Hand-over after the visit to the wheel paint line

The customer builds and runs paint lines for car wheels. They need an electric two-jaw gripper for alloy wheels, to hang on a six-axis robot. Their present tools have to be reset by hand for each wheel size.

**Wheels**
- 14 to 24 inch, mixed without resetting: 390 to 645 mm across the outer rim edge.
- Up to 25 kg, with the centre of mass up to 70 mm inboard of that edge. The robot reaches 2 g, gravity included.
- Only the outer rim edge may be touched, without marks. The face looks toward the robot, and masks on it need 160 mm of free depth.

**Robot**
- Wrist flange ISO 9409-1-125-6-M10. The wrist turns 135° each way with the cables connected.
- No more than 500 mm from wrist face to rim edge, and nothing beyond 600 mm to either side of the wrist axis.
- Gripper mass up to 40 kg.
- The cabinet gives 230 V three-phase for a 750 W servo, and 24 V.

**Use**
- From fully open to gripping the smallest wheel within 2.5 s.
- A carried wheel stays held if the power or the servo drive fails. With the robot stopped, a fitter must be able to free a trapped wheel.
- Overspray and dust settle everywhere and must stay out of the works. No silicone in any part or grease, because it spoils the paint.
- Greasing without taking anything off. A spare gripper must go on without opening its covers.

**Making**
About 20 a year. The maker is a builder of handling equipment with a general machine and sheet-metal shop. There is no money for tooling that serves a single piece, and fitters assemble on a bench with hand tools. This is a premium tool: a stopped line costs more than a better part, but money spent on looks alone is wasted.

**Design reasoning**

## What the heaviest wheel asks of the jaws

The wheel can hang with its axis level. At 2 g it weighs 25 × 2 × 9.81 = 490 N, and only contacts below its centre carry it.

I put two grooved rollers on each jaw, 145 mm apart. Fixed V-jaws would drag across the paint while the wheel centres; rollers turn until all four are seated. The groove's waist is 38 mm across, so on a 645 mm rim the roller centres lie 341.5 mm from the wheel's axis. The slope at each contact is 72.5 / 341.5 = 0.212.

- Without friction, the lower rollers must carry 490 / (2 × 0.212) = 1,155 N more than the upper ones. That takes 1,130 N of jaw force.
- The overhanging centre of mass raises this to about 1,380 N, an estimate still to be tested.
- At a pitch of 100 mm the jaw force without friction would already be 1,655 N, more than the motor below gives at its rated torque.

## One motor, two screws

| Choice | Taken | Alternative | Why it loses |
|---|---|---|---|
| Jaw drive | 16 × 5 ball screws | Racks on a 40 mm pinion | 2 × 1,600 N × 0.02 m = 64 N m, so a large reducer |
| Screw | Two, each with its own thrust bearings | One long two-handed screw | The belt runs round it near the middle, so every belt change would mean taking the screw out |
| Motor | Beside the beam, with a belt | In line with a screw | 497 + 140 = 637 mm from the wrist axis, over the 600 allowed |
| Slot cover | Steel strip on magnets | Bellows | It would have to fold from 208 mm into 14 mm |

The 750 W servo gives 2.39 N m. Pulleys of 24 and 30 teeth and 87% efficiency make 2.39 × 1.25 × 2π / 0.005 × 0.87 / 2 = 1,630 N at each jaw, rated as 1,600 N. At 3,000 rpm a jaw moves at 200 mm/s. So far the peak torque only speeds up the rotor.

The screws have opposite hands and meet in a double disc coupling. It passes torque, but hardly any thrust or bending. Each screw has a pair of 7001 bearings near the middle and a floating 6000 bearing at its outer end.

## Holding on without power

Ball screws run backward. Full grip turns them with 2 × 1,600 × 0.005 / 2π × 0.87 = 2.2 N m. A 5 N m spring brake sits directly on the outer end of each screw. Both are set before the arm lifts, so the wheel stays held without motor or belt. A single brake would hold the far jaw only through the coupling, and a broken coupling would free the wheel; with two, each brake meets only its own screw's 1.1 N m. A guarded button on the hood lifts both brakes through a key-switched 24 V circuit.

## Long pins, and what they do to the guides

The groove lies 185 mm in front of the yoke, which leaves room for masks. On the largest wheel a lower pin carries (1,600 / 0.977 + 1,155) / 2 = 1,400 N. Above its collar that gives 1,400 × 179 / 1,441 = 174 MPa, against a yield of 500 MPa for the tempered bar. The fillet's notch and the repeated gripping aren't in this sum; the pin's fatigue strength must be worked out before release.

An M12 screw of class 10.9 holds each pin. To keep the whole collar pressed at 1,400 N takes about 41 kN, and the screw gives 38 × 84.3 / 58 = 55 kN. An M10 with its narrower spigot would give 38 kN where 45 kN is needed, and the collar's edge would lift. A hardened washer keeps the head from sinking into the yoke. The 7 mm of yoke between washer and spigot take 55,000 / (π × 20 × 7) = 125 MPa in shear, against a yield of about 290 MPa.

The rollers push 300 mm in front of the screw's axis, so each slide takes 1,600 × 0.3 = 480 N m. Two size 15 rails with blocks 110 mm apart carry it: 480 / 0.11 / 2 = 2.2 kN a block. The wheel's weight across the rails adds 245 × 0.37 / 0.068 / 2 = 0.7 kN. Such blocks are rated at about 17 kN static.

## Keeping paint out of a moving slot

A 50 × 0.15 mm stainless strip lies on magnets over the slot. In each carriage it climbs over acetal deflectors, passes between the neck and the carriage top, and is laid down again by curved end pieces. The bend radius of 65 mm keeps it at 193,000 × 0.15 / (2 × 64.7) = 224 MPa.

The rest is closed by two sheet trays that meet at mid-height, with a hood over the motor. Alone they would leave a 2 mm gap round the mounting plate, a 16 mm wide slot round the bracket posts and 0.8 mm between the trays. Foam closes all three. A frame 10 mm thick stands 1 mm into the plate's way and is squeezed by its edge. A 2 mm band inside each tray stands 1 mm past the rim, so the two bands press together by 2 × 1 - 0.8 = 1.2 mm; the posts pass through holes in them. The corner seams are filled with sealant after coating, and so are the four 2 mm wide reliefs beside the hood's feet. Two gaps are left once the covers are on: up to 0.5 mm where the hood's front wall stands over the tray's bend, and 0.35 mm between each bridge plate and the strip. A bead of sealant closes them, and is renewed whenever hood or bridge plate has been off. Foam and sealant are free of silicone. Three nipples in the exposed side of each carriage feed the guide blocks and the nut through drilled ways.

## Pieces for twenty a year

Nothing here justifies a mould or a die. Pieces start as bar, angle or sheet, and left and right jaws share theirs by a half turn.

| Pieces | Material | Process and what it asks |
|---|---|---|
| Profile, slot lips, cover bars, motor mount | 6061-T6 | Sawn from flat bar or angle, milled or drilled; pockets with 7 mm corners |
| End plates, bearing blocks, nut carriers, mounting plate | 6061-T6 | Milled and bored |
| Slides, carriages, carriage tops, yokes | 7075-T6 | Milled; they carry the jaw moment |
| Wrist adapter | 7075-T6 | Turned, then drilled |
| Bracket posts, clip arm | 6061-T6 | Posts turned, arm sawn and drilled |
| Junction board | FR4 | Etched and fitted |
| Pins | Stainless 420 | Turned |
| Roller bushes, bearing caps, spacers | 11SMnPb30 | Turned |
| Rollers | Cast polyurethane, 95 Shore A | Turned, stretched over steel bushes |
| Deflectors, end pieces | Acetal | Milled |
| Shells, hood, lid, bridge plates, conduit bracket | 5052-H32 | Laser-cut, bent where needed; corner seams are sealed, not welded |
| Strip clamps | Stainless 304 | Laser-cut |

Where two dowels place a piece, one enters a hole and the other a slot, so their spacing can't jam the joint. Rails, screws, servo, brakes, belt, coupling, bearings and foam are bought.

## Cables past a turning wrist

One corrugated conduit carries motor power, encoder, control and earth. It leaves the hood in a loop and slides through a closed ring behind the beam, so the wrist can draw hose from the loop. A small board on the hood's lid joins the switches, brakes and button.

## Bench first, robot last

1. Rails and guide blocks go on the profile, then both screws with nuts and bearings.
2. End plates and slides follow. The guide screws are open to a straight driver until the lips go on.
3. Lips, motor and belt come next. With the coupling pushed aside, the belt passes through a 6 mm gap between the screws, so it can be changed without removing them.
4. Carriages, strip, tops and covers close the beam; the trays' foam is stuck in beforehand. Yokes with pins and rollers go on last.
5. Adapter and mounting plate stay on the robot. Eight M8 screws from behind hold the closed gripper. The conduit is led through its ring and plugged into the arm last.

## Check against the brief

| Target | Verdict |
|---|---|
| Rims 390 to 645 mm | Met: 376 to about 710 mm; on larger rims the open rollers no longer pass over the edge |
| 25 kg at 2 g | To be tested: 1,600 N against an estimated 1,380 N |
| No marks on the rim | To be tested; only polyurethane touches it |
| 160 mm for masks | Met: about 180 mm from the rim's face to the yoke |
| Wrist flange | Met: six M10 on a 125 mm circle |
| 500 mm to rim edge | Met: 446 mm |
| 600 mm to either side | Met by the beam, at 538 mm; the conduit's loop is drawn to about 545 mm, but its swing must be tested, and the loop tied closer if it passes 600 mm |
| Wrist 135° each way | To be tested; the loop should allow 150° |
| 40 kg | To be weighed: estimates run from 33 to 37 kg |
| 230 V, 750 W and 24 V | Met for the servo; the customer must still confirm that the cabinet's 24 V and its brake relay can feed two brakes, 2 × 0.73 = 1.46 A |
| 2.5 s to grip | To be timed: 169 / 200 + 10 / 10 = 1.85 s, plus ramps |
| Held without power or drive | To be tested: each brake has 5 N m against 1.1 N m, but the grip falls a little as the polyurethane relaxes; if the test finds it below 1,380 N, the motor must press beyond its rated torque until the brakes are set, at the cost of higher pin loads, for which the pins' joint must first be strengthened |
| Freeing a trapped wheel | To be tested, with the wheel supported; it needs the 24 V supply, so for a power cut the customer must be asked for a buffered one, or the brakes need a hand release, which isn't in the model yet |
| Dust kept out | To be tested: foam closes the gaps round the mounting plate, round the bracket posts and between the trays, and sealant the corner seams and the gaps at the hood and the bridge plates; the customer must still say whether this is an explosion zone, for which servo, brakes and switches aren't specified |
| No silicone | To be confirmed by the suppliers of greases, seals, sealant, adhesives and cables |
| Greasing | To be tested: nothing comes off, but the left jaw's nipples lie only 7 mm in front of the hood, so it is greased fully open and with a slim nozzle |
| Spare gripper | Met if it is kept with its conduit and cables fitted: eight screws and one plug, and the covers stay closed |
| About 20 a year, no special tooling | Met: no made piece needs a mould or a die of its own |
| Cost | Not costed |

Weak spots, of which the first two stay open:
- The coupling takes 0.35 mm of offset, and I expect up to 0.31 mm at peak torque. The bearing blocks' dowel seats therefore need a position zone of 0.03 mm, and my estimate a full sum of screw bending, bearing play and seats.
- The pins' screws give 55 kN for the 41 kN that the collars need, but so short a joint loses some of that as it settles, and a torque wrench can fall short by a quarter: 55 × 0.75 = 41 kN. This joint needs a wider collar, with wider yoke lobes under it, or more exact tightening, and then a load test.
- The large sheet blanks must be brushed on both faces to break their edges.

design.py (build123d, millimetres) builds the pieces and their assembly, and ends with product, the parts list, where each made piece names the folder of its shop programs. Its other words: bodies: what moves as one, the first standing still; joins: how the copies of a body hold; joints: a tree, each at 0 in the pose drawn; after: joints that move first; loose: taken away before the rest moves; stops: copies that meet at the end of a range; couples: gears, screws, belts and cables; cables: drawn only; order: each copy with the way it comes from, and how far; show: about six seconds of the product at work; stands: false if it is held, hung or bolted down; mounted: what a wall, door or bench holds; hosted: borne by the machine named in part_of; bends: pressed aside as the other moves; part_of: the larger machine; in_place: wound, tied or threaded where it sits; carries: the load of its use; yearly: how many are made in a year; spec: the ratings, loads, sizes and flows of such a product; drives: what moves each axis; tools: tool points with their payload; unit: two parts of one bought reducer or screw; tolerances: datums, sizes and fits that matter, by piece. Part 1 of 3:

FILE: design.py
"""Servo-electric two-jaw gripper for alloy wheels.

x runs along the beam, y from its front face back to the wrist, z toward the motor hood.
Left-hand pieces are drawn; the right-hand ones are the same, turned half round about y.
"""

import math
from functools import cache
from typing import NamedTuple

from build123d import *


RIGHT, LEFT, BACK, FRONT, UP, DOWN = (1, 0, 0), (-1, 0, 0), (0, 1, 0), (0, -1, 0), (0, 0, 1), (0, 0, -1)
PITCH = {3: 0.5, 4: 0.7, 5: 0.8, 6: 1, 8: 1.25, 10: 1.5, 12: 1.75}  # ISO 261 coarse
CLEARANCE = {3: 3.4, 4: 4.5, 5: 5.5, 6: 6.6, 8: 9, 10: 11}
SHEET_HOLE = {3: 4.2, 4: 5.5, 5: 6.2, 6: 7, 8: 9.5}  # wide enough for the bends' tolerance and the powder
DRILL_POINT, DOWEL_LEAD = 140, 0.3
SLOT_FLOAT, SLOT_PLAY = 1, 0.02  # of two dowels, the second lies in a slot: its room each way along their line, and its play across it

# Covers
BEAM_L, BEAM_H, BEAM_D = 1075, 125, 136
SHEET, BEND_R = 2, 2
BEND = SHEET + BEND_R
EDGE_BREAK = 0.2  # the large blanks are brushed on both faces before they are bent and coated
SEAM, CORNER_GAP = 0.8, 0.2  # corner seams are closed with sealant, not welded, and have a relief at the root
WINDOW_X, WINDOW_H, WINDOW_CUT = 480, 51, 500  # the cut runs on under the bridge plates
BRIDGE_W, BRIDGE_H, BRIDGE_SCREW_Z = 27, 98, 42
FRONT_SCREW_X, FRONT_SCREW_Z = 44, 35  # a screw holds each front flange clear of the carriages
HOOD_X0, HOOD_TOP, HOOD_D = -357, 230, 116
HOOD_X1 = HOOD_X0 + 400  # far end of the hood
HOOD_LIP, HOOD_FOOT, HOOD_FOOT_Y, RELIEF = 18, 20, (18, 108), 2
HATCH_X, HATCH_Y = (-335, 20), (13, 114)  # opening under the hood
PLATE_SEAL, SEAM_SEAL = 10, 2  # thickness of the foam round the mounting plate and inside the trays' rims, drawn squeezed

# Wheel, rollers and pins
WHEEL_R, INBOARD_R, WHEEL_W, WHEEL_LIP = 236, 240, 228, 6
AXIS_Z = INBOARD_R  # height of the beam's axis
ROLLER_D, ROLLER_W, WAIST_D, WAIST_R, BUSH_D, BUSH_LEAD = 60, 44, 38, 9, 31, 0.6
LINER_D, LINER_L = 28, 20  # wrapped PTFE bushes, ISO 3547
GROOVE_Y = -238
PIN_PITCH, PIN_D, PIN_BORE, PIN_BORE_DEPTH, PIN_TIP_Y = 145, 25, 18, 120, -267
COLLAR_D, COLLAR_H = 38, 4
SPIGOT_D, SPIGOT_H = 20, 5
RING_GROOVE_D, RING_GROOVE_W, RING_W = 24, 1.3, 1.2  # snap ring SW 25
JAW = math.sqrt((WHEEL_R + WAIST_D / 2) ** 2 - (PIN_PITCH / 2) ** 2)  # pin line from the middle, on this wheel
JAW_MIN, JAW_MAX = 190, 384  # the buffers; the controller stays 4 inside them
OVERHANG = 70  # from the roller groove to the wheel's centre of mass

# Carriage and yoke
CARRIAGE_L, CARRIAGE_H, CARRIAGE_Y, TOP_Y, YOKE_Y = 145, 78, -0.75, -13, -25
NECK_L, NECK_H, CHANNEL_Y, CHANNEL_W, CHANNEL_R, WEB_FILLET = 96, 36, -12, 53, 3.5, 2
END_PIECE_T, END_PIECE_H, END_PIECE_R, END_PIECE_BEVEL = 9, 77, 3, 3
YOKE_T, EAR_T, EAR_X, EAR_Z, EAR_R, LOBE_R = 28, 15, 32.5, 29.5, 10, 21
NOTCH_R, RIB_W, RIB_END_Z, RIB_FILLET, YOKE_BEVEL = 23, 20, 63, 5, 1.5
YOKE_FRONT = YOKE_Y - YOKE_T

# Cover strip
STRIP_W, STRIP_T, STRIP_Y, FILM_T = 50, 0.15, 0.5, 0.25
CREST_X, RAMP_END, DEFLECTOR_L, DEFLECTOR_H, DEFLECTOR_BACK = 24, 80, 13, 32, 12
CREST_Y, TONGUE_Y = CHANNEL_Y - FILM_T, STRIP_Y - STRIP_T - 0.25
STRIP_RISE = STRIP_Y - CREST_Y
RAMP_R = ((RAMP_END - CREST_X) ** 2 + STRIP_RISE**2) / (4 * STRIP_RISE)  # 430 thicknesses: the strip bends with 225 MPa
TONGUE_W, TONGUE_R, TONGUE_X = STRIP_W - 1, RAMP_R - (STRIP_Y - TONGUE_Y), RAMP_END - CARRIAGE_L / 2

# Profile (flat bar 110 x 50), lips (angle 100 x 50 x 5) and end plates
PROFILE_L, PROFILE_H, PROFILE_Y0, PROFILE_Y1, FLOOR_Y = 954, 107, 60.5, 110, 88
TROUGH_H, TROUGH_WALL = 50, 4  # the nut carriers and the nuts' flanges run clear of both walls
POCKET_R, SIDE_POCKET_Y, SIDE_POCKET_Z, BACK_POCKET_Y = 7, (70, 102), TROUGH_H / 2 + TROUGH_WALL, 93
SIDE_POCKETS = [(8, 70), *((way * a, way * b) for a, b in ((142, 248), (262, 368), (382, 442)) for way in (-1, 1))]
BACK_POCKETS = [(way * 140, way * 450) for way in (-1, 1)]
TAPPED_Y = (67, 92)  # both rows of the lips' screws
LIP_L, LIP_D, LIP_T, SLOT_Z = PROFILE_L - 1, 100, 5, NECK_H / 2 + 1
LIP_Z = PROFILE_H / 2 + LIP_T
LIP_RECESS_D, LIP_RECESS_DEPTH = 10, 1  # room for the clinch nuts and screw tips under the hood's feet
MAGNET_Z, MAGNET_W, MAGNET_T = 22, 4, 1.5
END_T, END_Y1, END_BEVEL, LAND_BEVEL = 20, 131, 1.5, 1.3
END_X = PROFILE_L / 2 + END_T / 2
INSIDE_Z = BEAM_H / 2 - SHEET
SHELL_SCREW_Y, SHELL_SCREW_X, LIFT_Y = (15, 124), 152, 40
BAR_W, BAR_T = 15, 20

# Guides: size 15 profile rail and block
RAIL_W, RAIL_H, RAIL_L, RAIL_PITCH, RAIL_X, RAIL_Z, RAIL_Y = 15, 15, 380, 60, 285, 34, 62
BLOCK_L, BLOCK_W, BLOCK_H, BLOCK_HOLES, BLOCK_X, BLOCK_PORT = 61.4, 34, 28, 26, 55, 25
SLIDE_L, SLIDE_H, SLIDE_Y0 = 150, 105, 20
SLIDE_Y1 = RAIL_Y - BLOCK_H
DATUM_L, DATUM_W, DATUM_H = 30, 6, 3  # the blocks of one rail lie against these ribs
FLAG_X, FLAG_H, FLAG_R = 136, 14, 6.5  # a finger makes the slide's upper edge longer than its stroke
BUFFER_D, BUFFER_L, BUFFER_Y, BUFFER_STROKE = 15, 10, 27, 3  # after this stroke the slide's nose meets metal, with the blocks still on their rails
NOSE_X, NOSE_H = PROFILE_L / 2 - BUFFER_STROKE - JAW_MAX, 28

# Grease ways from three nipples on each carriage: to the outer blocks, the nut and the inner blocks
NIPPLE_X, GALLERY_X, GREASE_Y, GREASE_Z, PORT_D = 23, BLOCK_X - BLOCK_PORT, -7, 11, 3
PORT_SEAL, NECK_SEAL, CORD, SEAL_DEPTH = 4, 10, 1.5, 1.2  # O-rings, squeezed 20%
PORT_SEAT, NECK_SEAT = ((bore + 2 * CORD + 0.2, SEAL_DEPTH) for bore in (PORT_SEAL, NECK_SEAL))

# Ball screws 16 x 5 with DIN 69051 nuts
SCREW_D, LEAD, SCREW_Y, JOURNAL_D, SHAFT_D = 16, 5, 62, 12, 10
NUT_D, NUT_L, NUT_FLANGE_D, NUT_FLANGE_T, NUT_FLATS, NUT_PCD = 28, 42, 48, 10, 40, 38  # the body is a g6 pilot in the carrier's H7 bore
CARRIER_X0, CARRIER_X1, CARRIER_H = -8, 22, 48
PILLOW_X = NOSE_X + BUFFER_STROKE - JAW_MIN
PILLOW_T, PILLOW_H, PILLOW_SHOULDER_Y, HORN_Y = 22, 48, 46, 14
BEARING_W, FIXED_OD, FLOATING_OD, SEAT_DEPTH, SEAT_BORE = 8, 28, 26, 18, 23  # 7001 and 6000
CAP_D, CAP_T, SPACER_D, SPACER_L, SPACER_BORE = 47, 5, 16, 8, 12.2
DOWEL_PLACE = 0.03  # position zone of the blocks' dowel seats
CAP_GAP = 0.4  # the nose clamps the outer rings before the cap meets the block
PILLOW_PLAY, CAP_NOSE_D, CAP_NOSE = 0.1, FIXED_OD - 0.06, SEAT_DEPTH - 2 * BEARING_W + CAP_GAP
BEARING_X = PILLOW_X + PILLOW_T - SEAT_DEPTH
FLOATING_X = -PROFILE_L / 2 - 6
CIRCLIP_GROOVE_D, CIRCLIP_GROOVE_W = 9.6, 1.1  # DIN 471
SHORT_KEY = 12

# Double disc coupling: each screw is fixed in its own pair of bearings, and only torque passes between them
COUPLING_D, COUPLING_L, COUPLING_HUB_L = 39, 54, 15.5
COUPLING_HUB_X = (COUPLING_L - COUPLING_HUB_L) / 2  # key and clamp screw
DISC_GAP, DISC_T, DISC_BORE, DISC_PCD, DISC_BUSH_D = 3, 0.6, 17, 28, 7  # the bore clears the screws' ends and their keys

# Spring brakes on the outer ends of both screws
BRAKE_D, BRAKE_L, BRAKE_PCD, BRAKE_BORE, BRAKE_HUB_L = 84, 25, 76, 25, 20
BRAKE_X, BRAKE_HUB_X = -PROFILE_L / 2 - END_T, FLOATING_X - BEARING_W - CIRCLIP_GROOVE_W

# Belt drive HTD 5M and servo with an 80 flange
MOTOR_TEETH, SCREW_TEETH, BELT_PITCH, BELT_L, BELT_W, PITCH_LINE = 24, 30, 5, 425, 15, 0.57
PULLEY_R = {teeth: teeth * BELT_PITCH / math.tau - PITCH_LINE for teeth in (MOTOR_TEETH, SCREW_TEETH)}
PULLEY_X, PULLEY_L, BELT_X, KEY_X, KEY_L = -59, 30, -49, -43, 22
SHAFT_GAP = 6  # with the coupling pushed aside, the belt goes through between the screws
BELT_WINDOW_X, BELT_WINDOW_Y = (-63, 18), (34, 90)  # in the lip; it reaches over the gap between the screws
BELT_RELIEF_X, BELT_RELIEF_Y, BELT_RELIEF_Z = (-66, -10), 92, -30  # in the profile
BELT_RUNS, PULLEY_STEP = BELT_L - (MOTOR_TEETH + SCREW_TEETH) * BELT_PITCH / 2, PULLEY_R[SCREW_TEETH] - PULLEY_R[MOTOR_TEETH]
MOTOR_Z = (BELT_RUNS + math.sqrt(BELT_RUNS**2 - 8 * PULLEY_STEP**2)) / 4
MOTOR_W, MOTOR_L, MOTOR_FLANGE_T, MOTOR_PILOT, MOTOR_PCD, MOTOR_SHAFT = 80, 140, 8, 70, 90, 19
MOUNT_X, MOUNT_T, MOUNT_FOOT, MOUNT_H, MOUNT_Y, TENSION = -61, 10, 50, 130, (-50, 46), 3
MOTOR_X = MOUNT_X - MOUNT_T
MOTOR_NM, MOTOR_PEAK_NM, MOTOR_RPM, EFFICIENCY = 2.39, 7.1, 3000, 0.87

# Wrist: ISO 9409-1-125-6-M10
PLATE_L, PLATE_H, PLATE_T, PLATE_R, PLATE_GAP = 264, 96, 20, 5, 2  # it stays on the robot, and passes through the back of the shells
PLATE_Y1, PLATE_BEVEL = PROFILE_Y1 + PLATE_T, 0.5
PLATE_WINDOWS, PLATE_WINDOW_Z = [(way * 54, way * 84) for way in (-1, 1)], 26
FLANGE_D, FLANGE_T, FLANGE_Y, FLANGE_PCD, FLANGE_SPIGOT = 160, 13, 195, 125, 80
ADAPTER_D, ADAPTER_PCD, ADAPTER_PILOT, ADAPTER_BORE, PILOT_H = 96, 76, 56, 46, 5
ADAPTER_L = FLANGE_Y + FLANGE_T - PLATE_Y1

# Conduit, nominal width 26, and its bracket
CONDUIT_D, CONDUIT_ROOT, CONDUIT_BORE, RIB_PITCH = 32, 27.5, 26, 7
FITTING_Y, FITTING_Z, FITTING_L, FITTING_THREAD = 72, 88, 38, 32
BRACKET_Y, BRACKET_T, BRACKET_X, BRACKET_W, BRACKET_Z, BRACKET_STEP = 160, 4, -205, 29, -91, (-141, -62)
BRACKET_END, POST_Z, POST_D = -PLATE_L / 2 - PLATE_GAP, 14, 14
HOLDER, ARM_W, ARM_T = (BRACKET_X, 212, -5), 25, 10
CLIP_D, CLIP_W, CLIP_THROAT, CLIP_FLARE, CLIP_T, CLIP_L, CLIP_SCREW_Z = 48, 20, 35, 20, 7, 56, 21
ARM_Y0, ARM_Z = BRACKET_Y + BRACKET_T, (BRACKET_Z + 2, HOLDER[2] + CLIP_L / 2)

# Junction board on the lid, and the switches
BOARD_W, BOARD_H, BOARD_T, BOARD_HOLES, BOARD_AT, STANDOFF = 76, 56, 1.6, (66, 46), (-295, 176), 10
BOARD_PLUGS = {"J1": (-11.5, 19), "J2": (-18, -19), "J3": (-2, -19), "J4": (16, -19), "J5": (16, 19), "J6": (28, 0)}
BOARD_LAMPS, LIGHT_PIPE_D = [(-20 + 14 * k, -8) for k in range(3)], 3  # supply, shut, open
BUTTON_AT, BUTTON_D = (-160, 208), 22
SWITCH_Y, SWITCH_L, SWITCH_GAP = 27, 30, 1
SWITCH_X = (-(JAW_MIN + 2 + SLIDE_L / 2), -(JAW_MAX - 2 - FLAG_X))  # shut and open: the edge leaves each switch 2 before its buffer
SWITCH_Z = SLIDE_H / 2 + SWITCH_GAP


class Holes(NamedTuple):
    """Like holes. kind: drilled, reamed or tapped; into: the way the drill goes; head: a counterbore (d, depth) or a countersink (d,);
    pilot: the depth of a tap drill that runs on as a passage."""

    kind: str
    d: float
    depth: float
    into: tuple
    at: list
    through: bool = True
    head: tuple = ()
    fine: float = 0
    pilot: float = 0

    @property
    def pitch(self):
        return self.fine or PITCH[self.d]

    @property
    def drill(self):
        if self.kind == "tapped":
            return round(self.d - self.pitch + 0.001, 1)
        return round(self.d - 0.2, 1) if self.kind == "reamed" else self.d

    @property
    def drill_depth(self):
        if self.through or self.kind == "drilled":
            return self.depth
        return self.pilot or self.depth + (3 * self.pitch if self.kind == "tapped" else 0.5)


def grid(xs, ys, zs):
    return [(x, y, z) for x in xs for y in ys for z in zs]


def both(*sizes):
    return [way * size for size in sizes for way in (-1, 1)]


def circle_points(pcd, angles):
    return [(pcd / 2 * math.cos(math.radians(a)), pcd / 2 * math.sin(math.radians(a))) for a in angles]


def at_y(holes, y):
    return [(x, y, z) for x, _, z in holes.at]


def round_one(pair):
    """The hole that locates, of a pair of dowel seats whose second is a slot."""
    return pair._replace(at=pair.at[:1])


# Holes of the profile, and of what is screwed to it
RAIL_HOLE_X = [RAIL_PITCH * k for k in range(-3, 4)]
RAIL_TAPS = Holes("tapped", 4, 9.5, BACK, grid([x + dx for x in both(RAIL_X) for dx in RAIL_HOLE_X], [RAIL_Y], both(RAIL_Z)), False)
LIP_HOLES = Holes("drilled", 5.5, LIP_T, DOWN, grid(both(135, 255, 375, 450), TAPPED_Y, [LIP_Z]), head=(11.5,))
LIP_TAPS = {way: Holes("tapped", 5, 12.5, (0, 0, -way), [(x, y, way * PROFILE_H / 2) for x, y, _ in LIP_HOLES.at], False) for way in (-1, 1)}
PILLOW_HOLES = Holes("drilled", 5.5, FLOOR_Y - PILLOW_SHOULDER_Y, BACK, grid([5.5, 16.5], [PILLOW_SHOULDER_Y], both(19)))
PILLOW_TAPS = Holes("tapped", 5, 10, BACK, [(way * (PILLOW_X + x), FLOOR_Y, z) for x, _, z in PILLOW_HOLES.at for way in (-1, 1)], False)
PILLOW_DOWELS = Holes("reamed", 5, 6.5, FRONT, grid([PILLOW_T / 2], [FLOOR_Y], both(14)), False)  # they square the block to the trough
FLOOR_DOWELS = Holes("reamed", 5, 8.5, BACK, [(way * (PILLOW_X + x), FLOOR_Y, z) for x, _, z in PILLOW_DOWELS.at for way in (-1, 1)], False)
PLATE_HOLES = Holes("drilled", 9, PLATE_T, FRONT, grid(both(96, 120), [PLATE_Y1], both(32)), head=(15, 9))
PLATE_TAPS = Holes("tapped", 8, 16, FRONT, at_y(PLATE_HOLES, PROFILE_Y1), False)
PLATE_DOWELS = Holes("reamed", 8, PLATE_T, BACK, grid(both(108), [PROFILE_Y1], [12]))  # off the middle: the gripper goes on one way only
BACK_DOWELS = PLATE_DOWELS._replace(depth=10, into=FRONT, through=False)
BAR_HOLES = Holes("drilled", 5.5, BAR_T, FRONT, grid([0], [PROFILE_Y1 + BAR_T], both(40)), head=(11.5,))  # sunk, so that the trays' foam slides past
BAR_TAPS = Holes("tapped", 5, PROFILE_Y1 - SIDE_POCKET_Y[1], FRONT, [(x, PROFILE_Y1, z) for x in both(SHELL_SCREW_X) for _, _, z in BAR_HOLES.at])
BAR_SHELL_TAP = Holes("tapped", 5, 10, UP, [(0, SHELL_SCREW_Y[1], -INSIDE_Z)], False)
POST_TAPS = Holes("tapped", 6, BAR_T, FRONT, grid([0], [PROFILE_Y1 + BAR_T], both(POST_Z)))
POSTS = [(-SHELL_SCREW_X, z) for _, _, z in POST_TAPS.at]
END_HOLES = Holes("drilled", 6.6, END_T, RIGHT, grid([-END_T], [68, 102], both(46)), head=(11, 6.5))
END_DOWELS = Holes("reamed", 4, 8.5, LEFT, grid([0], [102], both(20)), False)
END_TAPS = [Holes("tapped", 6, 14, (-way, 0, 0), [(way * PROFILE_L / 2, y, z) for _, y, z in END_HOLES.at], False) for way in (-1, 1)]
END_PINS = [Holes("reamed", 4, 9, (-way, 0, 0), [(way * PROFILE_L / 2, y, z) for _, y, z in END_DOWELS.at], False) for way in (-1, 1)]
MOUNT_HOLES = Holes("drilled", 5.5, MOUNT_T, DOWN, grid([21, 41], [SCREW_Y - y for y in TAPPED_Y], [MOUNT_T]))
LIP_MOUNT_HOLES = Holes("drilled", 5.5, LIP_T, DOWN, [(MOUNT_X - x, SCREW_Y - y, LIP_Z) for x, y, _ in MOUNT_HOLES.at])
MOUNT_TAPS = Holes("tapped", 5, 11.5, DOWN, [(x, y, PROFILE_H / 2) for x, y, _ in LIP_MOUNT_HOLES.at], False)
SWITCH_TAPS = Holes("tapped", 8, LIP_T, DOWN, grid(SWITCH_X, [SWITCH_Y], [LIP_Z]), fine=1)
EARTH_TAPS = Holes("tapped", 4, 9, DOWN, grid([-265, -220, -175], [(SIDE_POCKET_Y[1] + PROFILE_Y1) / 2], [PROFILE_H / 2]), False)  # supply, hood, lid

# Holes of the end plate and the bearing block
BUFFER_SEAT = (BUFFER_D + 4, BUFFER_L - BUFFER_STROKE)  # with room to bulge
END_BUFFER_TAP = Holes("tapped", 4, END_T, LEFT, [(0, BUFFER_Y, 0)], head=BUFFER_SEAT)
CLAMP_TAPS = Holes("tapped", 4, 9, RIGHT, grid([-END_T], [12], both(30)), False)
BRAKE_HOLES = Holes("drilled", 4.5, BRAKE_L, RIGHT, [(-BRAKE_L, y, z) for y, z in circle_points(BRAKE_PCD, range(0, 360, 120))])
BRAKE_TAPS = Holes("tapped", 4, 12, RIGHT, [(-END_T, SCREW_Y + y, z) for _, y, z in BRAKE_HOLES.at], False)
BRIDGE_TAPS = Holes("tapped", 6, 12, BACK, grid([-END_T / 2], [SHEET], both(BRIDGE_SCREW_Z)), False)
END_SHELL_TAPS = [Holes("tapped", 5, 10, (0, 0, -way), grid([-END_T / 2], SHELL_SCREW_Y, [way * INSIDE_Z]), False) for way in (-1, 1)]
LIFT_TAPS = [Holes("tapped", 8, 14, (0, 0, -way), [(-END_T / 2, LIFT_Y, way * INSIDE_Z)], False) for way in (-1, 1)]  # for eye bolts DIN 580; blanked by screws in service
WINDOW_R = 6
END_WINDOWS = [(72, 27, 40, 18), (72, -27, 40, 18), (END_Y1, 0, 2 * (END_Y1 - PROFILE_Y1), 88)]  # y, z, width, height; the last passes the brake's cable
CAP_HOLES = Holes("drilled", 4.5, CAP_T, DOWN, grid(both(9), both(17), [CAP_T]))
CAP_TAPS = Holes("tapped", 4, 9, LEFT, [(PILLOW_T, SCREW_Y + b, a) for a, b, _ in CAP_HOLES.at], False)
HORN_TAP = Holes("tapped", 4, PILLOW_T, RIGHT, [(0, BUFFER_Y, 0)], head=BUFFER_SEAT)

# Holes of the jaw, from the rails outward
SLIDE_T = SLIDE_Y1 - SLIDE_Y0
BLOCK_SCREWS = Holes("drilled", 4.5, SLIDE_T, BACK, grid([x + d for x in both(BLOCK_X) for d in both(BLOCK_HOLES / 2)], [SLIDE_Y0], [z + d for z in both(RAIL_Z) for d in both(BLOCK_HOLES / 2)]), head=(8, 6.5))
CARRIER_SCREWS = Holes("drilled", 5.5, SLIDE_T, BACK, grid([-2, 16], [SLIDE_Y0], both(19)), head=(10, 5.5))
CARRIER_TAPS = Holes("tapped", 5, 9, BACK, at_y(CARRIER_SCREWS, SLIDE_Y1), False)
CARRIER_DOWELS = Holes("reamed", 6, 8.5, BACK, grid([9], [SLIDE_Y1], both(9)), False)
NUT_HOLES = circle_points(NUT_PCD, (45, 90, 135, 225, 270, 315))
NUT_TAPS = Holes("tapped", 5, 12, RIGHT, [(CARRIER_X0, SCREW_Y + y, z) for y, z in NUT_HOLES], False)
NECK_SCREWS = Holes("drilled", 9, SLIDE_Y0 - CHANNEL_Y, BACK, grid(both(19, 39), [CHANNEL_Y], [0]), head=(14, 15))
NECK_TAPS = Holes("tapped", 8, SLIDE_T, BACK, at_y(NECK_SCREWS, SLIDE_Y0))
NECK_DOWELS = Holes("reamed", 6, 9, FRONT, grid(both(41), [SLIDE_Y0], [-11.5]), False)
SLIDE_DOWELS = Holes("reamed", 6, SLIDE_T, BACK, NECK_DOWELS.at + at_y(CARRIER_DOWELS, SLIDE_Y0))
DEFLECTOR_HOLES = Holes("drilled", 3.4, DEFLECTOR_L, LEFT, grid([DEFLECTOR_L], [5], both(11)))
DEFLECTOR_TAPS = [Holes("tapped", 3, 10, (-way, 0, 0), [(way * NECK_L / 2, y, z) for _, y, z in DEFLECTOR_HOLES.at], False) for way in (-1, 1)]
TOP_T, CHEEK_T = TOP_Y - YOKE_Y, CARRIAGE_Y - TOP_Y
TOP_SCREWS = Holes("drilled", 6.6, TOP_T, BACK, grid(both(57.5), [YOKE_Y], both(31.5)), head=(11, 6.5))
TOP_TAPS = Holes("tapped", 6, CHEEK_T, BACK, at_y(TOP_SCREWS, TOP_Y))
TOP_DOWELS = Holes("reamed", 5, TOP_T, BACK, [(-45, YOKE_Y, 32), (45, YOKE_Y, -32)])
CHEEK_DOWELS = Holes("reamed", 5, 7, BACK, at_y(TOP_DOWELS, TOP_Y), False)
SPARE_TAPS = Holes("tapped", 6, TOP_T, BACK, grid(both(51), [YOKE_Y], [0]))
END_PIECE_HOLES = Holes("drilled", 3.4, END_PIECE_T, LEFT, grid([END_PIECE_T], [-8], both(31.5)), head=(6, 3))
END_PIECE_EYE = Holes("drilled", 6, END_PIECE_T, LEFT, [(END_PIECE_T, -15, 0)])
END_PIECE_TAPS = [Holes("tapped", 3, 8, (-way, 0, 0), [(way * CARRIAGE_L / 2, y, z) for _, y, z in END_PIECE_HOLES.at], False) for way in (-1, 1)]
YOKE_SCREWS = Holes("drilled", 6.6, EAR_T, BACK, grid(both(EAR_X), [YOKE_Y - EAR_T], both(EAR_Z)), head=(14, 6))
YOKE_PASSES = Holes("drilled", 6.6, TOP_T, BACK, at_y(YOKE_SCREWS, YOKE_Y))
YOKE_TAPS = Holes("tapped", 6, CHEEK_T, BACK, at_y(YOKE_SCREWS, TOP_Y), head=(8,))  # through the top into the cheeks, where the web is thick
SLEEVE_D, SLEEVE_L, SLEEVE_SEAT = 12, 5, 2.6
SLEEVES = [(-EAR_X, YOKE_Y, -EAR_Z), (EAR_X, YOKE_Y, EAR_Z)]
PINS = grid([0], [YOKE_FRONT], both(PIN_PITCH / 2))
PIN_SCREWS = Holes("drilled", 13.5, YOKE_T, FRONT, [(x, YOKE_Y, z) for x, _, z in PINS], head=(25, 15))  # with room for a washer
PIN_TAP = Holes("tapped", 12, 27, UP, [(0, 0, -SPIGOT_H)], False)

# Grease ways, from the nipples inward
GALLERY_PORTS = Holes("drilled", PORT_D, SLIDE_T / 2, BACK, grid(both(GALLERY_X), [SLIDE_Y0], [GREASE_Z]), False)
NECK_SEALS = grid(both((NIPPLE_X + GALLERY_X) / 2), [SLIDE_Y0], [GREASE_Z])  # each rings a way of the neck and its gallery's port
NUT_PORT = Holes("drilled", PORT_D, SLIDE_T, BACK, [(0, SLIDE_Y0, 0)], head=PORT_SEAT)
NECK_WAYS = Holes("drilled", PORT_D, SLIDE_Y0 - GREASE_Y, FRONT, grid(both(NIPPLE_X), [SLIDE_Y0], [GREASE_Z]) + NUT_PORT.at, False)
NIPPLE_TAPS = Holes("tapped", 6, 7.5, DOWN, [(x, GREASE_Y, CARRIAGE_H / 2) for x, _, _ in NECK_WAYS.at], False)
WEB_WAYS = [Holes("drilled", 3.5, CARRIAGE_H / 2 - z, DOWN, [(x, GREASE_Y, CARRIAGE_H / 2)], False) for x, _, z in NECK_WAYS.at]
GALLERIES = [Holes("tapped", 6, 8, (0, 0, -way), grid(both(GALLERY_X), [SLIDE_Y0 + SLIDE_T / 2], [way * SLIDE_H / 2]), False, pilot=SLIDE_H / 2 + 1) for way in (-1, 1)]
BLOCK_PORTS = Holes("drilled", PORT_D, SLIDE_T / 2, FRONT, grid(both(GALLERY_X), [SLIDE_Y1], both(RAIL_Z)), False)
CARRIER_PORT = Holes("drilled", PORT_D, SCREW_Y - NUT_D / 2 - SLIDE_Y1 + 1, BACK, at_y(NUT_PORT, SLIDE_Y1), head=PORT_SEAT)

# Holes of the wrist parts
ADAPTER_ANGLES = range(0, 360, 60)
ADAPTER_SCREWS = Holes("drilled", 9, PLATE_T, BACK, [(x, PROFILE_Y1, z) for x, z in circle_points(ADAPTER_PCD, ADAPTER_ANGLES)], head=(15, 9))
ADAPTER_DOWEL = Holes("reamed", 6, PLATE_T, BACK, [(0, PROFILE_Y1, ADAPTER_PCD / 2)])
ADAPTER_TAPS = Holes("tapped", 8, 17, UP, [(x, y, 0) for x, y in circle_points(ADAPTER_PCD, ADAPTER_ANGLES)], False)
ADAPTER_PIN = Holes("reamed", 6, 9, UP, [(0, -ADAPTER_PCD / 2, 0)], False)
FLANGE_HOLES = Holes("drilled", 11, FLANGE_T, DOWN, [(x, y, ADAPTER_L) for x, y in circle_points(FLANGE_PCD, ADAPTER_ANGLES)])
FLANGE_DOWEL = Holes("reamed", 10, FLANGE_T, DOWN, [(0, FLANGE_PCD / 2, ADAPTER_L)])

# Holes in sheet
SHELL_HOLES = {way: [(x, y) for x in both(END_X) for y in SHELL_SCREW_Y] + [(way * SHELL_SCREW_X, SHELL_SCREW_Y[1])] for way in (-1, 1)}
LIFT_HOLES = [(x, LIFT_Y) for x in both(END_X)]
FOOT_HOLES = [(x, y) for x in (HOOD_X0 - 11, HOOD_X1 + 11) for y in (26, 101)]
FRONT_HOLES = {way: Holes("drilled", SHEET_HOLE[3], SHEET, BACK, [(way * FRONT_SCREW_X, 0, way * FRONT_SCREW_Z)]) for way in (-1, 1)}
FRONT_TAPS = Holes("tapped", 3, STRIP_Y + LIP_T - SHEET, BACK, at_y(FRONT_HOLES[1], SHEET))
LID_HOLES = [(x, z) for x in (HOOD_X0 + 11, HOOD_X1 - 11) for z in (80, 146, 212)]
HOOD_STUD, LID_STUD = (LID_HOLES[0][0], 113), (-300, 113)  # earth
STANDOFFS = [(BOARD_AT[0] + x, BOARD_AT[1] + z) for x in both(BOARD_HOLES[0] / 2) for z in both(BOARD_HOLES[1] / 2)]
LIGHT_PIPES = [(BOARD_AT[0] + x, BOARD_AT[1] + z) for x, z in BOARD_LAMPS]
HOLDER_HOLES = [(BRACKET_X + x, BRACKET_Z + 9) for x in both(8)]
CLINCH_HOLE, STANDOFF_HOLE, BUTTON_HOLE, LIGHT_PIPE_HOLE, STUD_HOLE = 5.4, 4.2, BUTTON_D + 0.3, 3.2, 4
CLAMP_SIZE = (72, 14, 3)


# Features that many pieces share

def front(y):
    """Sketch plane at depth y, with x and z as its axes; it extrudes toward the front."""
    return Plane.XZ.offset(-y)


def across(x):
    """Sketch plane across the beam, with y and z as its axes; it extrudes to the right."""
    return Plane.YZ.offset(x)


def on(point, way):
    """The place at point whose z looks along way."""
    return Plane(point, z_dir=way).location


def block(xs, ys, zs, mode=Mode.ADD):
    with Locations((sum(xs) / 2, sum(ys) / 2, sum(zs) / 2)):
        Box(*(abs(b - a) for a, b in (xs, ys, zs)), mode=mode)


def pockets(plane, spans, width):
    """Outlines of milled pockets: each of the spans along the plane's x, and width along its y."""
    with BuildSketch() as outlines:
        for span in spans:
            with Locations((sum(span) / 2, sum(width) / 2)):
                RectangleRounded(*(abs(b - a) for a, b in (span, width)), POCKET_R)
    return plane * outlines.sketch


def rod(d, length, point=(0, 0, 0), way=UP, mode=Mode.ADD):
    with Locations(on(point, way)):
        Cylinder(d / 2, length, align=(Align.CENTER, Align.CENTER, Align.MIN), mode=mode)


def revolved(points):
    """The solid of a half section, given as (radius, z)."""
    return Solid.revolve(Face(Wire.make_polygon([(r, 0, z) for r, z in points])), 360, Axis.Z)


def drill(*groups):
    for h in groups:
        r = h.d / 2
        if len(h.head) == 2:
            mouth = [(h.head[0] / 2, 0), (h.head[0] / 2, h.head[1]), (r, h.head[1])]
        else:
            sink = h.head[0] / 2 - r if h.head else DOWEL_LEAD * (h.kind == "reamed")
            mouth = [(r + sink, 0), (r, sink)] if sink else [(r, 0)]
        pilot = [(h.drill / 2, h.depth), (h.drill / 2, h.drill_depth)] if h.drill_depth > h.depth else []
        tip = h.depth if h.through else h.drill_depth + h.drill / 2 / math.tan(math.radians(DRILL_POINT / 2))
        with Locations(*(on(point, h.into) for point in h.at)):
            add(revolved([(0, 0), *mouth, (r, h.depth), *pilot, (0, tip)]), mode=Mode.SUBTRACT)


def seat(d, depth, points, into, lead=0.5):
    """A bored seat with its lead-in."""
    with Locations(*(on(point, into) for point in points)):
        add(revolved([(0, 0), (d / 2 + lead, 0), (d / 2, lead), (d / 2, depth), (0, depth)]), mode=Mode.SUBTRACT)


def slot_outline(pair, wider=0.0):
    """The mouth of a pair's second dowel seat, which points at the first."""
    first, second = map(Vector, pair.at)
    with BuildSketch() as outline:
        SlotCenterToCenter(2 * SLOT_FLOAT, pair.d + SLOT_PLAY + 2 * wider)
    return Plane(second, x_dir=second - first, z_dir=pair.into) * outline.sketch


def hole_and_slot(*pairs):
    """Seats for two dowels: the hole places the piece, and the slot only keeps it from turning."""
    for pair in pairs:
        drill(round_one(pair))
        extrude(slot_outline(pair), pair.depth, mode=Mode.SUBTRACT)
        extrude(slot_outline(pair, DOWEL_LEAD), DOWEL_LEAD, taper=45, mode=Mode.SUBTRACT)


def fold(points):
    """The section of bent sheet whose outer face runs through points, with the sheet on its left."""
    path = [Vector(*p) for p in points]
    ways = [(b - a).normalized() for a, b in zip(path, path[1:])]
    sides = [Vector(-w.Y, w.X) * SHEET for w in ways]
    inner = [path[0] + sides[0], *(p + a + b for p, a, b in zip(path[1:], sides, sides[1:])), path[-1] + sides[-1]]
    face = Face(Wire.make_polygon(path + inner[::-1]))
    for k, (a, b) in enumerate(zip(ways, ways[1:]), 1):
        radii = (BEND, BEND_R) if a.cross(b).Z > 0 else (BEND_R, BEND)
        for point, radius in zip((path[k], inner[k]), radii):
            face = face.fillet_2d(radius, [face.vertices().sort_by_distance(point)[0]])
    return face


def cut_edges(sheet):
    """Where the flat faces of a sheet piece meet its cut rim, but for round holes and the inner side of the corner seams, which no hand meets."""
    rims = sheet.faces().filter_by(lambda face: face.area < sum(edge.length for edge in face.edges()) * SHEET / 2)
    flats = {edge: face.normal_at() for face in (sheet.faces() - rims).filter_by(GeomType.PLANE) for edge in face.edges()}
    before = lambda rim, edge: edge @ 0.5 + (rim.normal_at(edge @ 0.5) + flats[edge]) * 2 * CORNER_GAP
    return [edge for rim in rims for edge in rim.edges() if edge in flats and not edge.is_closed and not sheet.is_inside(before(rim, edge))]


# The beam

def make_profile():
    """The bed of rails and screws. Its ribs, between the side pockets, take the lips' screws."""
    ends = both(PROFILE_L / 2)
    with BuildPart() as part:
        block(ends, (PROFILE_Y0, PROFILE_Y1), both(PROFILE_H / 2))
        block(ends, (PROFILE_Y0, RAIL_Y), both(RAIL_Z + RAIL_W / 2), Mode.SUBTRACT)  # rail seats and shoulders
        block(ends, (RAIL_Y, FLOOR_Y), both(TROUGH_H / 2), Mode.SUBTRACT)  # trough of the screws and their bearing blocks
        for z in PROFILE_H / 2, -SIDE_POCKET_Z:
            extrude(pockets(Plane.XY.offset(z), SIDE_POCKETS, SIDE_POCKET_Y), SIDE_POCKET_Z - PROFILE_H / 2, mode=Mode.SUBTRACT)
        extrude(pockets(front(PROFILE_Y1), BACK_POCKETS, both(TROUGH_H / 2)), PROFILE_Y1 - BACK_POCKET_Y, mode=Mode.SUBTRACT)
        extrude(pockets(front(BELT_RELIEF_Y), [BELT_RELIEF_X], (BELT_RELIEF_Z, PROFILE_H)), BELT_RELIEF_Y - PROFILE_Y0, mode=Mode.SUBTRACT)
        drill(RAIL_TAPS, *LIP_TAPS.values(), PILLOW_TAPS, FLOOR_DOWELS, PLATE_TAPS, BAR_TAPS, MOUNT_TAPS, EARTH_TAPS, *END_TAPS, *END_PINS)
        hole_and_slot(BACK_DOWELS)
    return part.part


def make_slot_lip():
    """An angle that stiffens the profile and closes it up to the slot. It goes on once the guide blocks are tight."""
    ends = both(LIP_L / 2)
    with BuildPart() as part:
        block(ends, (STRIP_Y, STRIP_Y + LIP_D), (PROFILE_H / 2, LIP_Z))
        block(ends, (STRIP_Y, STRIP_Y + LIP_T), (SLOT_Z, LIP_Z))
        block(ends, (0, SHEET), (STRIP_W / 2, LIP_Z), Mode.SUBTRACT)  # the shell lies here; the land beside it carries the strip
        block(ends, (0, STRIP_Y + MAGNET_T), [MAGNET_Z + z for z in both(MAGNET_W / 2)], Mode.SUBTRACT)
        extrude(pockets(Plane.XY.offset(LIP_Z), [BELT_WINDOW_X], BELT_WINDOW_Y), -LIP_T, mode=Mode.SUBTRACT)
        for x, y in FOOT_HOLES:
            rod(LIP_RECESS_D, LIP_RECESS_DEPTH, (x, y, LIP_Z), DOWN, Mode.SUBTRACT)
        drill(LIP_HOLES, LIP_MOUNT_HOLES, SWITCH_TAPS, FRONT_TAPS)
    return part.part


def make_cover_bar():
    """Across the profile's back: it takes one screw of a shell, and on the left the bracket's posts."""
    with BuildPart() as part:
        block(both(BAR_W / 2), (PROFILE_Y1, PROFILE_Y1 + BAR_T), (-INSIDE_Z, PROFILE_H / 2))
        drill(BAR_HOLES, BAR_SHELL_TAP, POST_TAPS)
    return part.part


def make_end_plate():
    with BuildPart() as part:
        block((-END_T, 0), (SHEET, END_Y1), both(INSIDE_Z))
        chamfer(part.edges().filter_by(Axis.X).group_by(Axis.Y)[0], END_BEVEL)  # clears the bends of the shells
        block((-END_T, 0), (STRIP_Y, SHEET), both(STRIP_W / 2))
        chamfer(part.edges().filter_by(Axis.Z).group_by(Axis.Y)[0].sort_by(Axis.X)[0], LAND_BEVEL)  # the strip bends over it
        with BuildSketch(across(0)):
            for y, z, width, height in END_WINDOWS:
                with Locations((y, z)):
                    RectangleRounded(width, height, WINDOW_R)
        extrude(amount=-END_T, mode=Mode.SUBTRACT)
        seat(FLOATING_OD, END_T, [(0, SCREW_Y, 0)], LEFT)
        drill(END_HOLES, END_BUFFER_TAP, CLAMP_TAPS, BRAKE_TAPS, BRIDGE_TAPS, *END_SHELL_TAPS, *LIFT_TAPS)
        hole_and_slot(END_DOWELS)
    return part.part


def make_strip_clamp():
    with BuildPart() as part:
        with BuildSketch():
            RectangleRounded(*CLAMP_SIZE[:2], 2)
            with Locations([(z, 0) for _, _, z in CLAMP_TAPS.at]):
                Circle(CLEARANCE[4] / 2, mode=Mode.SUBTRACT)
        extrude(amount=CLAMP_SIZE[2])
    return part.part


def make_bearing_block():
    with BuildPart() as part:
        with BuildSketch(across(0)):
            with Locations(((PILLOW_SHOULDER_Y + FLOOR_Y) / 2, 0)):
                Rectangle(FLOOR_Y - PILLOW_SHOULDER_Y, PILLOW_H - PILLOW_PLAY)
            with Locations(((HORN_Y + FLOOR_Y) / 2, 0)):
                Rectangle(FLOOR_Y - HORN_Y, NOSE_H)  # the horn carries the buffer and stops the slide
        extrude(amount=PILLOW_T)
        seat(FIXED_OD, SEAT_DEPTH, [(PILLOW_T, SCREW_Y, 0)], LEFT)
        rod(SEAT_BORE, PILLOW_T, (0, SCREW_Y, 0), RIGHT, Mode.SUBTRACT)
        drill(PILLOW_HOLES, CAP_TAPS, HORN_TAP)
        hole_and_slot(PILLOW_DOWELS)
    return part.part


def make_bearing_cap():
    nose, r = CAP_NOSE, CAP_NOSE_D / 2
    with BuildPart() as part:
        add(revolved([(SEAT_BORE / 2, -nose), (r - 0.5, -nose), (r, 0.5 - nose), (r, 0), (CAP_D / 2, 0), (CAP_D / 2, CAP_T - 0.5), (CAP_D / 2 - 0.5, CAP_T), (SEAT_BORE / 2, CAP_T)]))
        drill(CAP_HOLES)
    return part.part


def make_bearing_spacer():
    with BuildPart() as part:
        rod(SPACER_D, SPACER_L)
        rod(SPACER_BORE, SPACER_L, mode=Mode.SUBTRACT)
    return part.part


def make_motor_mount():
    """An angle on the upper lip. The motor shifts in its slots to tension the belt."""
    with BuildPart() as part:
        block((0, MOUNT_FOOT), MOUNT_Y, (0, MOUNT_T))
        block((0, MOUNT_T), MOUNT_Y, (0, MOUNT_H))
        with BuildSketch(across(0)):
            with Locations((0, MOTOR_Z - LIP_Z)):
                SlotCenterToCenter(2 * TENSION, MOTOR_PILOT + 0.2, rotation=90)
                with PolarLocations(MOTOR_PCD / 2, 4, 45, rotate=False):
                    SlotCenterToCenter(2 * TENSION, CLEARANCE[6], rotation=90)
        extrude(amount=MOUNT_T, mode=Mode.SUBTRACT)
        drill(MOUNT_HOLES)
    return part.part


# The jaw

def make_slide():
    x, z, nose, datum = SLIDE_L / 2, SLIDE_H / 2, NOSE_H / 2, RAIL_Z - BLOCK_W / 2
    with BuildPart() as part:
        with BuildSketch(front(SLIDE_Y1)) as outline:
            Rectangle(SLIDE_L, SLIDE_H)
            Rectangle(2 * NOSE_X, NOSE_H)
            with Locations((0, z - FLAG_H)):
                Rectangle(FLAG_X, FLAG_H, align=Align.MIN)
            roots = [(x, z - FLAG_H), *((a, b) for a in both(x) for b in both(nose))]
            fillet([outline.vertices().sort_by_distance(root)[0] for root in roots], FLAG_R)
            fillet(outline.vertices().filter_by(lambda v: abs(v.X) > NOSE_X - 1 or abs(v.Y) > z - 1), 1.5)
        extrude(amount=SLIDE_T)
        for middle in both(BLOCK_X):
            block([middle + d for d in both(DATUM_L / 2)], (SLIDE_Y1, SLIDE_Y1 + DATUM_H), (datum - DATUM_W, datum))
        for point in NECK_SEALS:
            rod(*NECK_SEAT, point, BACK, Mode.SUBTRACT)
        drill(BLOCK_SCREWS, CARRIER_SCREWS, NECK_TAPS, SLIDE_DOWELS, *GALLERIES, GALLERY_PORTS, BLOCK_PORTS, NUT_PORT)
    return part.part


def make_nut_carrier():
    with BuildPart() as part:
        with BuildSketch(across(CARRIER_X0)) as outline:
            with Locations((SLIDE_Y1, 0)):
                Rectangle(SCREW_Y + CARRIER_H / 2 - SLIDE_Y1, CARRIER_H, align=(Align.MIN, Align.CENTER))
            fillet(outline.vertices().group_by(Axis.X)[-1], 8)
        extrude(amount=CARRIER_X1 - CARRIER_X0)
        seat(NUT_D, CARRIER_X1 - CARRIER_X0, [(CARRIER_X0, SCREW_Y, 0)], RIGHT)
        drill(NUT_TAPS, CARRIER_TAPS, CARRIER_PORT)
        hole_and_slot(CARRIER_DOWELS)
    return part.part


def crown(under, reach):
    """What lies in front of the strip's hump, or of a curve so far under it, out to x = reach on both sides."""
    y, r = CREST_Y + under, RAMP_R - under
    foot = (reach, y + r - math.sqrt(r**2 - (reach - CREST_X) ** 2))
    with BuildSketch() as section:
        with BuildLine():
            Line((0, y), (CREST_X, y))
            TangentArc((CREST_X, y), foot, tangent=(1, 0))
            Polyline(foot, (reach, YOKE_Y), (0, YOKE_Y))
            mirror(about=Plane.YZ)
        make_face()
    return section.sketch


def make_carriage():
    """The neck comes through the slot; the strip runs over it, between two cheeks. The web that joins them is crowned to fill the strip's hump."""
    with BuildPart() as channel:
        extrude(crown(FILM_T, NECK_L / 2 + CHANNEL_R + 1), CHANNEL_W / 2, both=True)
        fillet(channel.edges().filter_by(lambda edge: edge.center().Y > TOP_Y and abs(edge.center().Z) > 1), WEB_FILLET)
    with BuildPart() as part:
        block(both(CARRIAGE_L / 2), (TOP_Y, CARRIAGE_Y), both(CARRIAGE_H / 2))
        block(both(NECK_L / 2), (CARRIAGE_Y, SLIDE_Y0), both(NECK_H / 2))
        with BuildSketch(front(CARRIAGE_Y)):
            with Locations([(x, 0) for x in both((NECK_L + CARRIAGE_L) / 2)]):
                RectangleRounded(CARRIAGE_L, CHANNEL_W, CHANNEL_R)
        extrude(amount=CHEEK_T, mode=Mode.SUBTRACT)
        fillet([part.edges().sort_by_distance((0, CARRIAGE_Y, z))[0] for z in both(NECK_H / 2)], WEB_FILLET)
        add(channel.part, mode=Mode.SUBTRACT)
        drill(NECK_SCREWS, TOP_TAPS, YOKE_TAPS, *DEFLECTOR_TAPS, *END_PIECE_TAPS, NIPPLE_TAPS, *WEB_WAYS, NECK_WAYS)
        hole_and_slot(NECK_DOWELS, CHEEK_DOWELS)
    return part.part


def make_carriage_top():
    with BuildPart() as part:
        block(both(CARRIAGE_L / 2), (YOKE_Y, TOP_Y), both(CARRIAGE_H / 2))
        chamfer(part.faces().sort_by(Axis.Y)[0].edges(), 0.5)
        drill(TOP_SCREWS, TOP_DOWELS, SPARE_TAPS, YOKE_PASSES)
        seat(SLEEVE_D, SLEEVE_SEAT, SLEEVES, BACK, 0.3)
    return part.part


def make_deflector():
    with BuildPart() as part:
        with BuildSketch(Plane.XY.offset(-DEFLECTOR_H / 2)):
            with Locations((CREST_X - NECK_L / 2, CREST_Y + RAMP_R)):
                Circle(RAMP_R)
            with Locations((0, CREST_Y)):
                Rectangle(DEFLECTOR_L, DEFLECTOR_BACK - CREST_Y, align=Align.MIN, mode=Mode.INTERSECT)
        extrude(amount=DEFLECTOR_H)
        drill(DEFLECTOR_HOLES)
    return part.part

def make_end_piece():
    """Its tongue reaches into the window, and is curved to lay the strip down."""
    with BuildPart() as part:
        with BuildSketch(across(0)) as outline:
            with Locations((YOKE_Y + 1, 0)):
                Rectangle(CARRIAGE_Y - YOKE_Y - 1, END_PIECE_H, align=(Align.MIN, Align.CENTER))
            fillet(outline.vertices().group_by(Axis.X)[0], END_PIECE_R)
            with Locations((CARRIAGE_Y, 0)):
                Rectangle(STRIP_Y - CARRIAGE_Y, TONGUE_W, align=(Align.MIN, Align.CENTER))
        extrude(amount=END_PIECE_T)
        rod(2 * TONGUE_R, 2 * END_PIECE_H, (TONGUE_X, TONGUE_Y - TONGUE_R, -END_PIECE_H), mode=Mode.INTERSECT)
        with BuildSketch(Plane.XY):
            with Locations((END_PIECE_T, YOKE_Y + 1)):
                RegularPolygon(END_PIECE_BEVEL, 4)
        extrude(amount=END_PIECE_H, both=True, mode=Mode.SUBTRACT)
        drill(END_PIECE_HOLES, END_PIECE_EYE)
    return part.part


def make_slide_film():
    with BuildPart() as part:
        extrude(crown(FILM_T, NECK_L / 2) - crown(0, NECK_L / 2), STRIP_W / 2 - 1, both=True)
    return part.part


def yoke_outline():
    """Two lobes for the pins and four ears for the screws, with a round notch between each pair of ears."""
    ear, lobe = Vector(EAR_X, EAR_Z), Vector(0, PIN_PITCH / 2)
    notch = Vector(EAR_X + math.sqrt((NOTCH_R + EAR_R) ** 2 - EAR_Z**2), 0)
    slant = math.atan2(EAR_X, lobe.Y - EAR_Z) + math.asin((LOBE_R - EAR_R) / (lobe - ear).length)
    out, inward = Vector(math.cos(slant), math.sin(slant)), (notch - ear).normalized()
    with BuildSketch() as outline:
        with BuildLine():
            RadiusArc((notch.X - NOTCH_R, 0), ear + inward * EAR_R, NOTCH_R)
            RadiusArc(ear + inward * EAR_R, ear + out * EAR_R, -EAR_R)
            Line(ear + out * EAR_R, lobe + out * LOBE_R)
            RadiusArc(lobe + out * LOBE_R, (0, lobe.Y + LOBE_R), -LOBE_R)
            mirror(about=Plane.YZ)
            mirror(about=Plane.XZ)
        make_face()
    return outline.sketch


RIB_FLARE = 14
SCOOP_R = (RIB_END_Z**2 + RIB_FLARE**2) / (2 * RIB_FLARE)
SCOOP_X = RIB_W / 2 + SCOOP_R


def make_yoke():
    step = YOKE_T - EAR_T
    with BuildPart() as part:
        extrude(front(YOKE_Y) * yoke_outline(), YOKE_T, dir=FRONT)
        chamfer(part.faces().sort_by(Axis.Y)[0].edges(), YOKE_BEVEL)
        for x in both(SCOOP_X):  # two scoops leave a waisted rib between the pins
            with BuildSketch(Plane.XY.shift_origin((x, YOKE_FRONT, 0))) as scoop:
                Polygon((0, 0), (SCOOP_R + YOKE_BEVEL, 0), (SCOOP_R, YOKE_BEVEL), (SCOOP_R, step), (0, step), align=None)
                fillet(scoop.vertices().sort_by_distance((SCOOP_R, step))[0], RIB_FILLET)
            revolve(axis=Axis((x, 0, 0), BACK), mode=Mode.SUBTRACT)
        seat(SPIGOT_D, SPIGOT_H + 1, PINS, BACK, 0.8)
        seat(SLEEVE_D, SLEEVE_SEAT, SLEEVES, FRONT, 0.3)
        drill(YOKE_SCREWS, PIN_SCREWS)
    return part.part


PIN_L = YOKE_FRONT - PIN_TIP_Y
PIN_RUN, PIN_FOOT, PIN_FILLET = PIN_D - 0.06, SPIGOT_D - 0.02, 2
ROLLER_AT = YOKE_FRONT - GROOVE_Y
RING_GROOVES = [ROLLER_AT - ROLLER_W / 2 - 0.1 - RING_GROOVE_W, ROLLER_AT + ROLLER_W / 2 + 0.1]


def make_pin():
    r, foot = PIN_RUN / 2, PIN_FOOT / 2
    with BuildPart() as part:
        with BuildSketch(Plane.XZ) as half:
            Polygon((0, -SPIGOT_H), (foot - 0.8, -SPIGOT_H), (foot, 0.8 - SPIGOT_H), (foot, 0), (COLLAR_D / 2, 0), (COLLAR_D / 2, COLLAR_H - 1), (COLLAR_D / 2 - 1, COLLAR_H),
                    (r, COLLAR_H), (r, PIN_L - 1), (r - 1, PIN_L), (0, PIN_L), align=None)
            fillet(half.vertices().sort_by_distance((r, COLLAR_H))[0], PIN_FILLET)
            with Locations([(RING_GROOVE_D / 2, z) for z in RING_GROOVES]):
                Rectangle(2, RING_GROOVE_W, align=Align.MIN, mode=Mode.SUBTRACT)
        revolve(axis=Axis.Z)
        drill(PIN_TAP, Holes("drilled", PIN_BORE, PIN_BORE_DEPTH, DOWN, [(0, 0, PIN_L)], False))
    return part.part


ROLLER_EDGE, STRETCH = 2, 0.6  # the polyurethane is stretched over the bush's collar, and stays 2% tight
BUSH_WAIST, BUSH_COLLAR, LINER_LEAD = 30, 4, 0.3
VEE_TIP = WAIST_D / 2 - WAIST_R * (math.sqrt(2) - 1)  # where the flanks of the 90 degree groove would meet


def make_roller():
    r, half, flank = ROLLER_D / 2, ROLLER_W / 2, ROLLER_D / 2 - VEE_TIP
    mouth, bore, step = (BUSH_D - STRETCH) / 2, (BUSH_WAIST - STRETCH) / 2, half - BUSH_COLLAR
    with BuildPart() as part:
        with BuildSketch(Plane.XZ) as section:
            Polygon((mouth, -half), (r, -half), (r, -flank), (VEE_TIP, 0), (r, flank), (r, half), (mouth, half), (mouth, step), (bore, step), (bore, -step), (mouth, -step), align=None)
            fillet(section.vertices().group_by(Axis.X)[-1], ROLLER_EDGE)
            fillet(section.vertices().sort_by_distance((VEE_TIP, 0))[0], WAIST_R)
        revolve(axis=Axis.Z)
    return part.part


def make_roller_bush():
    """The roller's steel core, bored H7 for two liners."""
    r, waist, bore, half, step = BUSH_D / 2, BUSH_WAIST / 2, LINER_D / 2, ROLLER_W / 2, ROLLER_W / 2 - BUSH_COLLAR
    with BuildPart() as part:
        add(revolved([(bore, LINER_LEAD - half), (bore + LINER_LEAD, -half), (r, -half), (r, -step), (waist, -step), (waist, step), (r, step), (r, half - BUSH_LEAD), (r - BUSH_LEAD, half),
                      (bore + LINER_LEAD, half), (bore, half - LINER_LEAD)]))
    return part.part


# The wrist

def make_mounting_plate():
    with BuildPart() as part:
        with BuildSketch(front(PLATE_Y1)):
            RectangleRounded(PLATE_L, PLATE_H, PLATE_R)
        extrude(amount=PLATE_T)
        extrude(pockets(front(PLATE_Y1), PLATE_WINDOWS, both(PLATE_WINDOW_Z)), PLATE_T, mode=Mode.SUBTRACT)
        chamfer(part.faces().filter_by(Axis.Y).edges(), PLATE_BEVEL)
        seat(ADAPTER_PILOT, PLATE_T, [(0, PLATE_Y1, 0)], FRONT)
        seat(*PLATE_HOLES.head, PLATE_HOLES.at, FRONT, PLATE_BEVEL)
        drill(PLATE_HOLES, PLATE_DOWELS, ADAPTER_SCREWS, ADAPTER_DOWEL)
    return part.part


ADAPTER_FILLET, PILOT_FIT = 4, 0.03


def make_wrist_adapter():
    pilot, spigot, disc = (ADAPTER_PILOT - PILOT_FIT) / 2, (FLANGE_SPIGOT - PILOT_FIT) / 2, ADAPTER_L - FLANGE_T
    with BuildPart() as part:
        with BuildSketch(Plane.XZ) as half:
            Polygon((ADAPTER_BORE / 2, -PILOT_H), (pilot - 1, -PILOT_H), (pilot, 1 - PILOT_H), (pilot, 0), (ADAPTER_D / 2, 0), (ADAPTER_D / 2, disc),
                    (FLANGE_D / 2 - 1, disc), (FLANGE_D / 2, disc + 1), (FLANGE_D / 2, ADAPTER_L - 1), (FLANGE_D / 2 - 1, ADAPTER_L), (spigot, ADAPTER_L),
                    (spigot, ADAPTER_L + PILOT_H - 1), (spigot - 1, ADAPTER_L + PILOT_H), (ADAPTER_BORE / 2, ADAPTER_L + PILOT_H), align=None)
            fillet(half.vertices().sort_by_distance((ADAPTER_D / 2, disc))[0], ADAPTER_FILLET)
        revolve(axis=Axis.Z)
        drill(ADAPTER_TAPS, ADAPTER_PIN, FLANGE_HOLES, FLANGE_DOWEL)
    return part.part


def make_conduit_bracket():
    left, right, end, top = BRACKET_X - BRACKET_W / 2, BRACKET_X + BRACKET_W / 2, BRACKET_END, POST_Z + 10
    step_x, step_z = BRACKET_STEP
    with BuildPart() as part:
        with BuildSketch() as outline:
            Polygon((left, BRACKET_Z), (right, BRACKET_Z), (right, step_z), (step_x, step_z), (end, step_z + end - step_x), (end, top), (left + 30, top), (left, top - 30), align=None)
            fillet(outline.vertices(), 2)
            with Locations(POSTS):
                Circle(CLEARANCE[6] / 2, mode=Mode.SUBTRACT)
            with Locations(HOLDER_HOLES):
                Circle(CLEARANCE[4] / 2, mode=Mode.SUBTRACT)
        extrude(amount=BRACKET_T)
    return part.part


ARM_TAPS = Holes("tapped", 4, ARM_T, BACK, [(x, ARM_Y0, z) for x, z in HOLDER_HOLES])
CLIP_TAPS = Holes("tapped", 6, ARM_T, FRONT, [(BRACKET_X, ARM_Y0 + ARM_T, HOLDER[2] + z) for z in both(CLIP_SCREW_Z)])


def make_clip_arm():
    with BuildPart() as part:
        block([BRACKET_X + x for x in both(ARM_W / 2)], (ARM_Y0, ARM_Y0 + ARM_T), ARM_Z)
        drill(ARM_TAPS, CLIP_TAPS)
    return part.part


POST_L = BRACKET_Y - PROFILE_Y1 - BAR_T


def make_bracket_post():
    with BuildPart() as part:
        rod(POST_D, POST_L)
        rod(CLEARANCE[6], POST_L, mode=Mode.SUBTRACT)
    return part.part


# The covers

PLATE_NOTCH, POST_NOTCH = (PLATE_L + 2 * PLATE_GAP, PLATE_H + 2 * PLATE_GAP, PLATE_R + PLATE_GAP), POST_D + 2
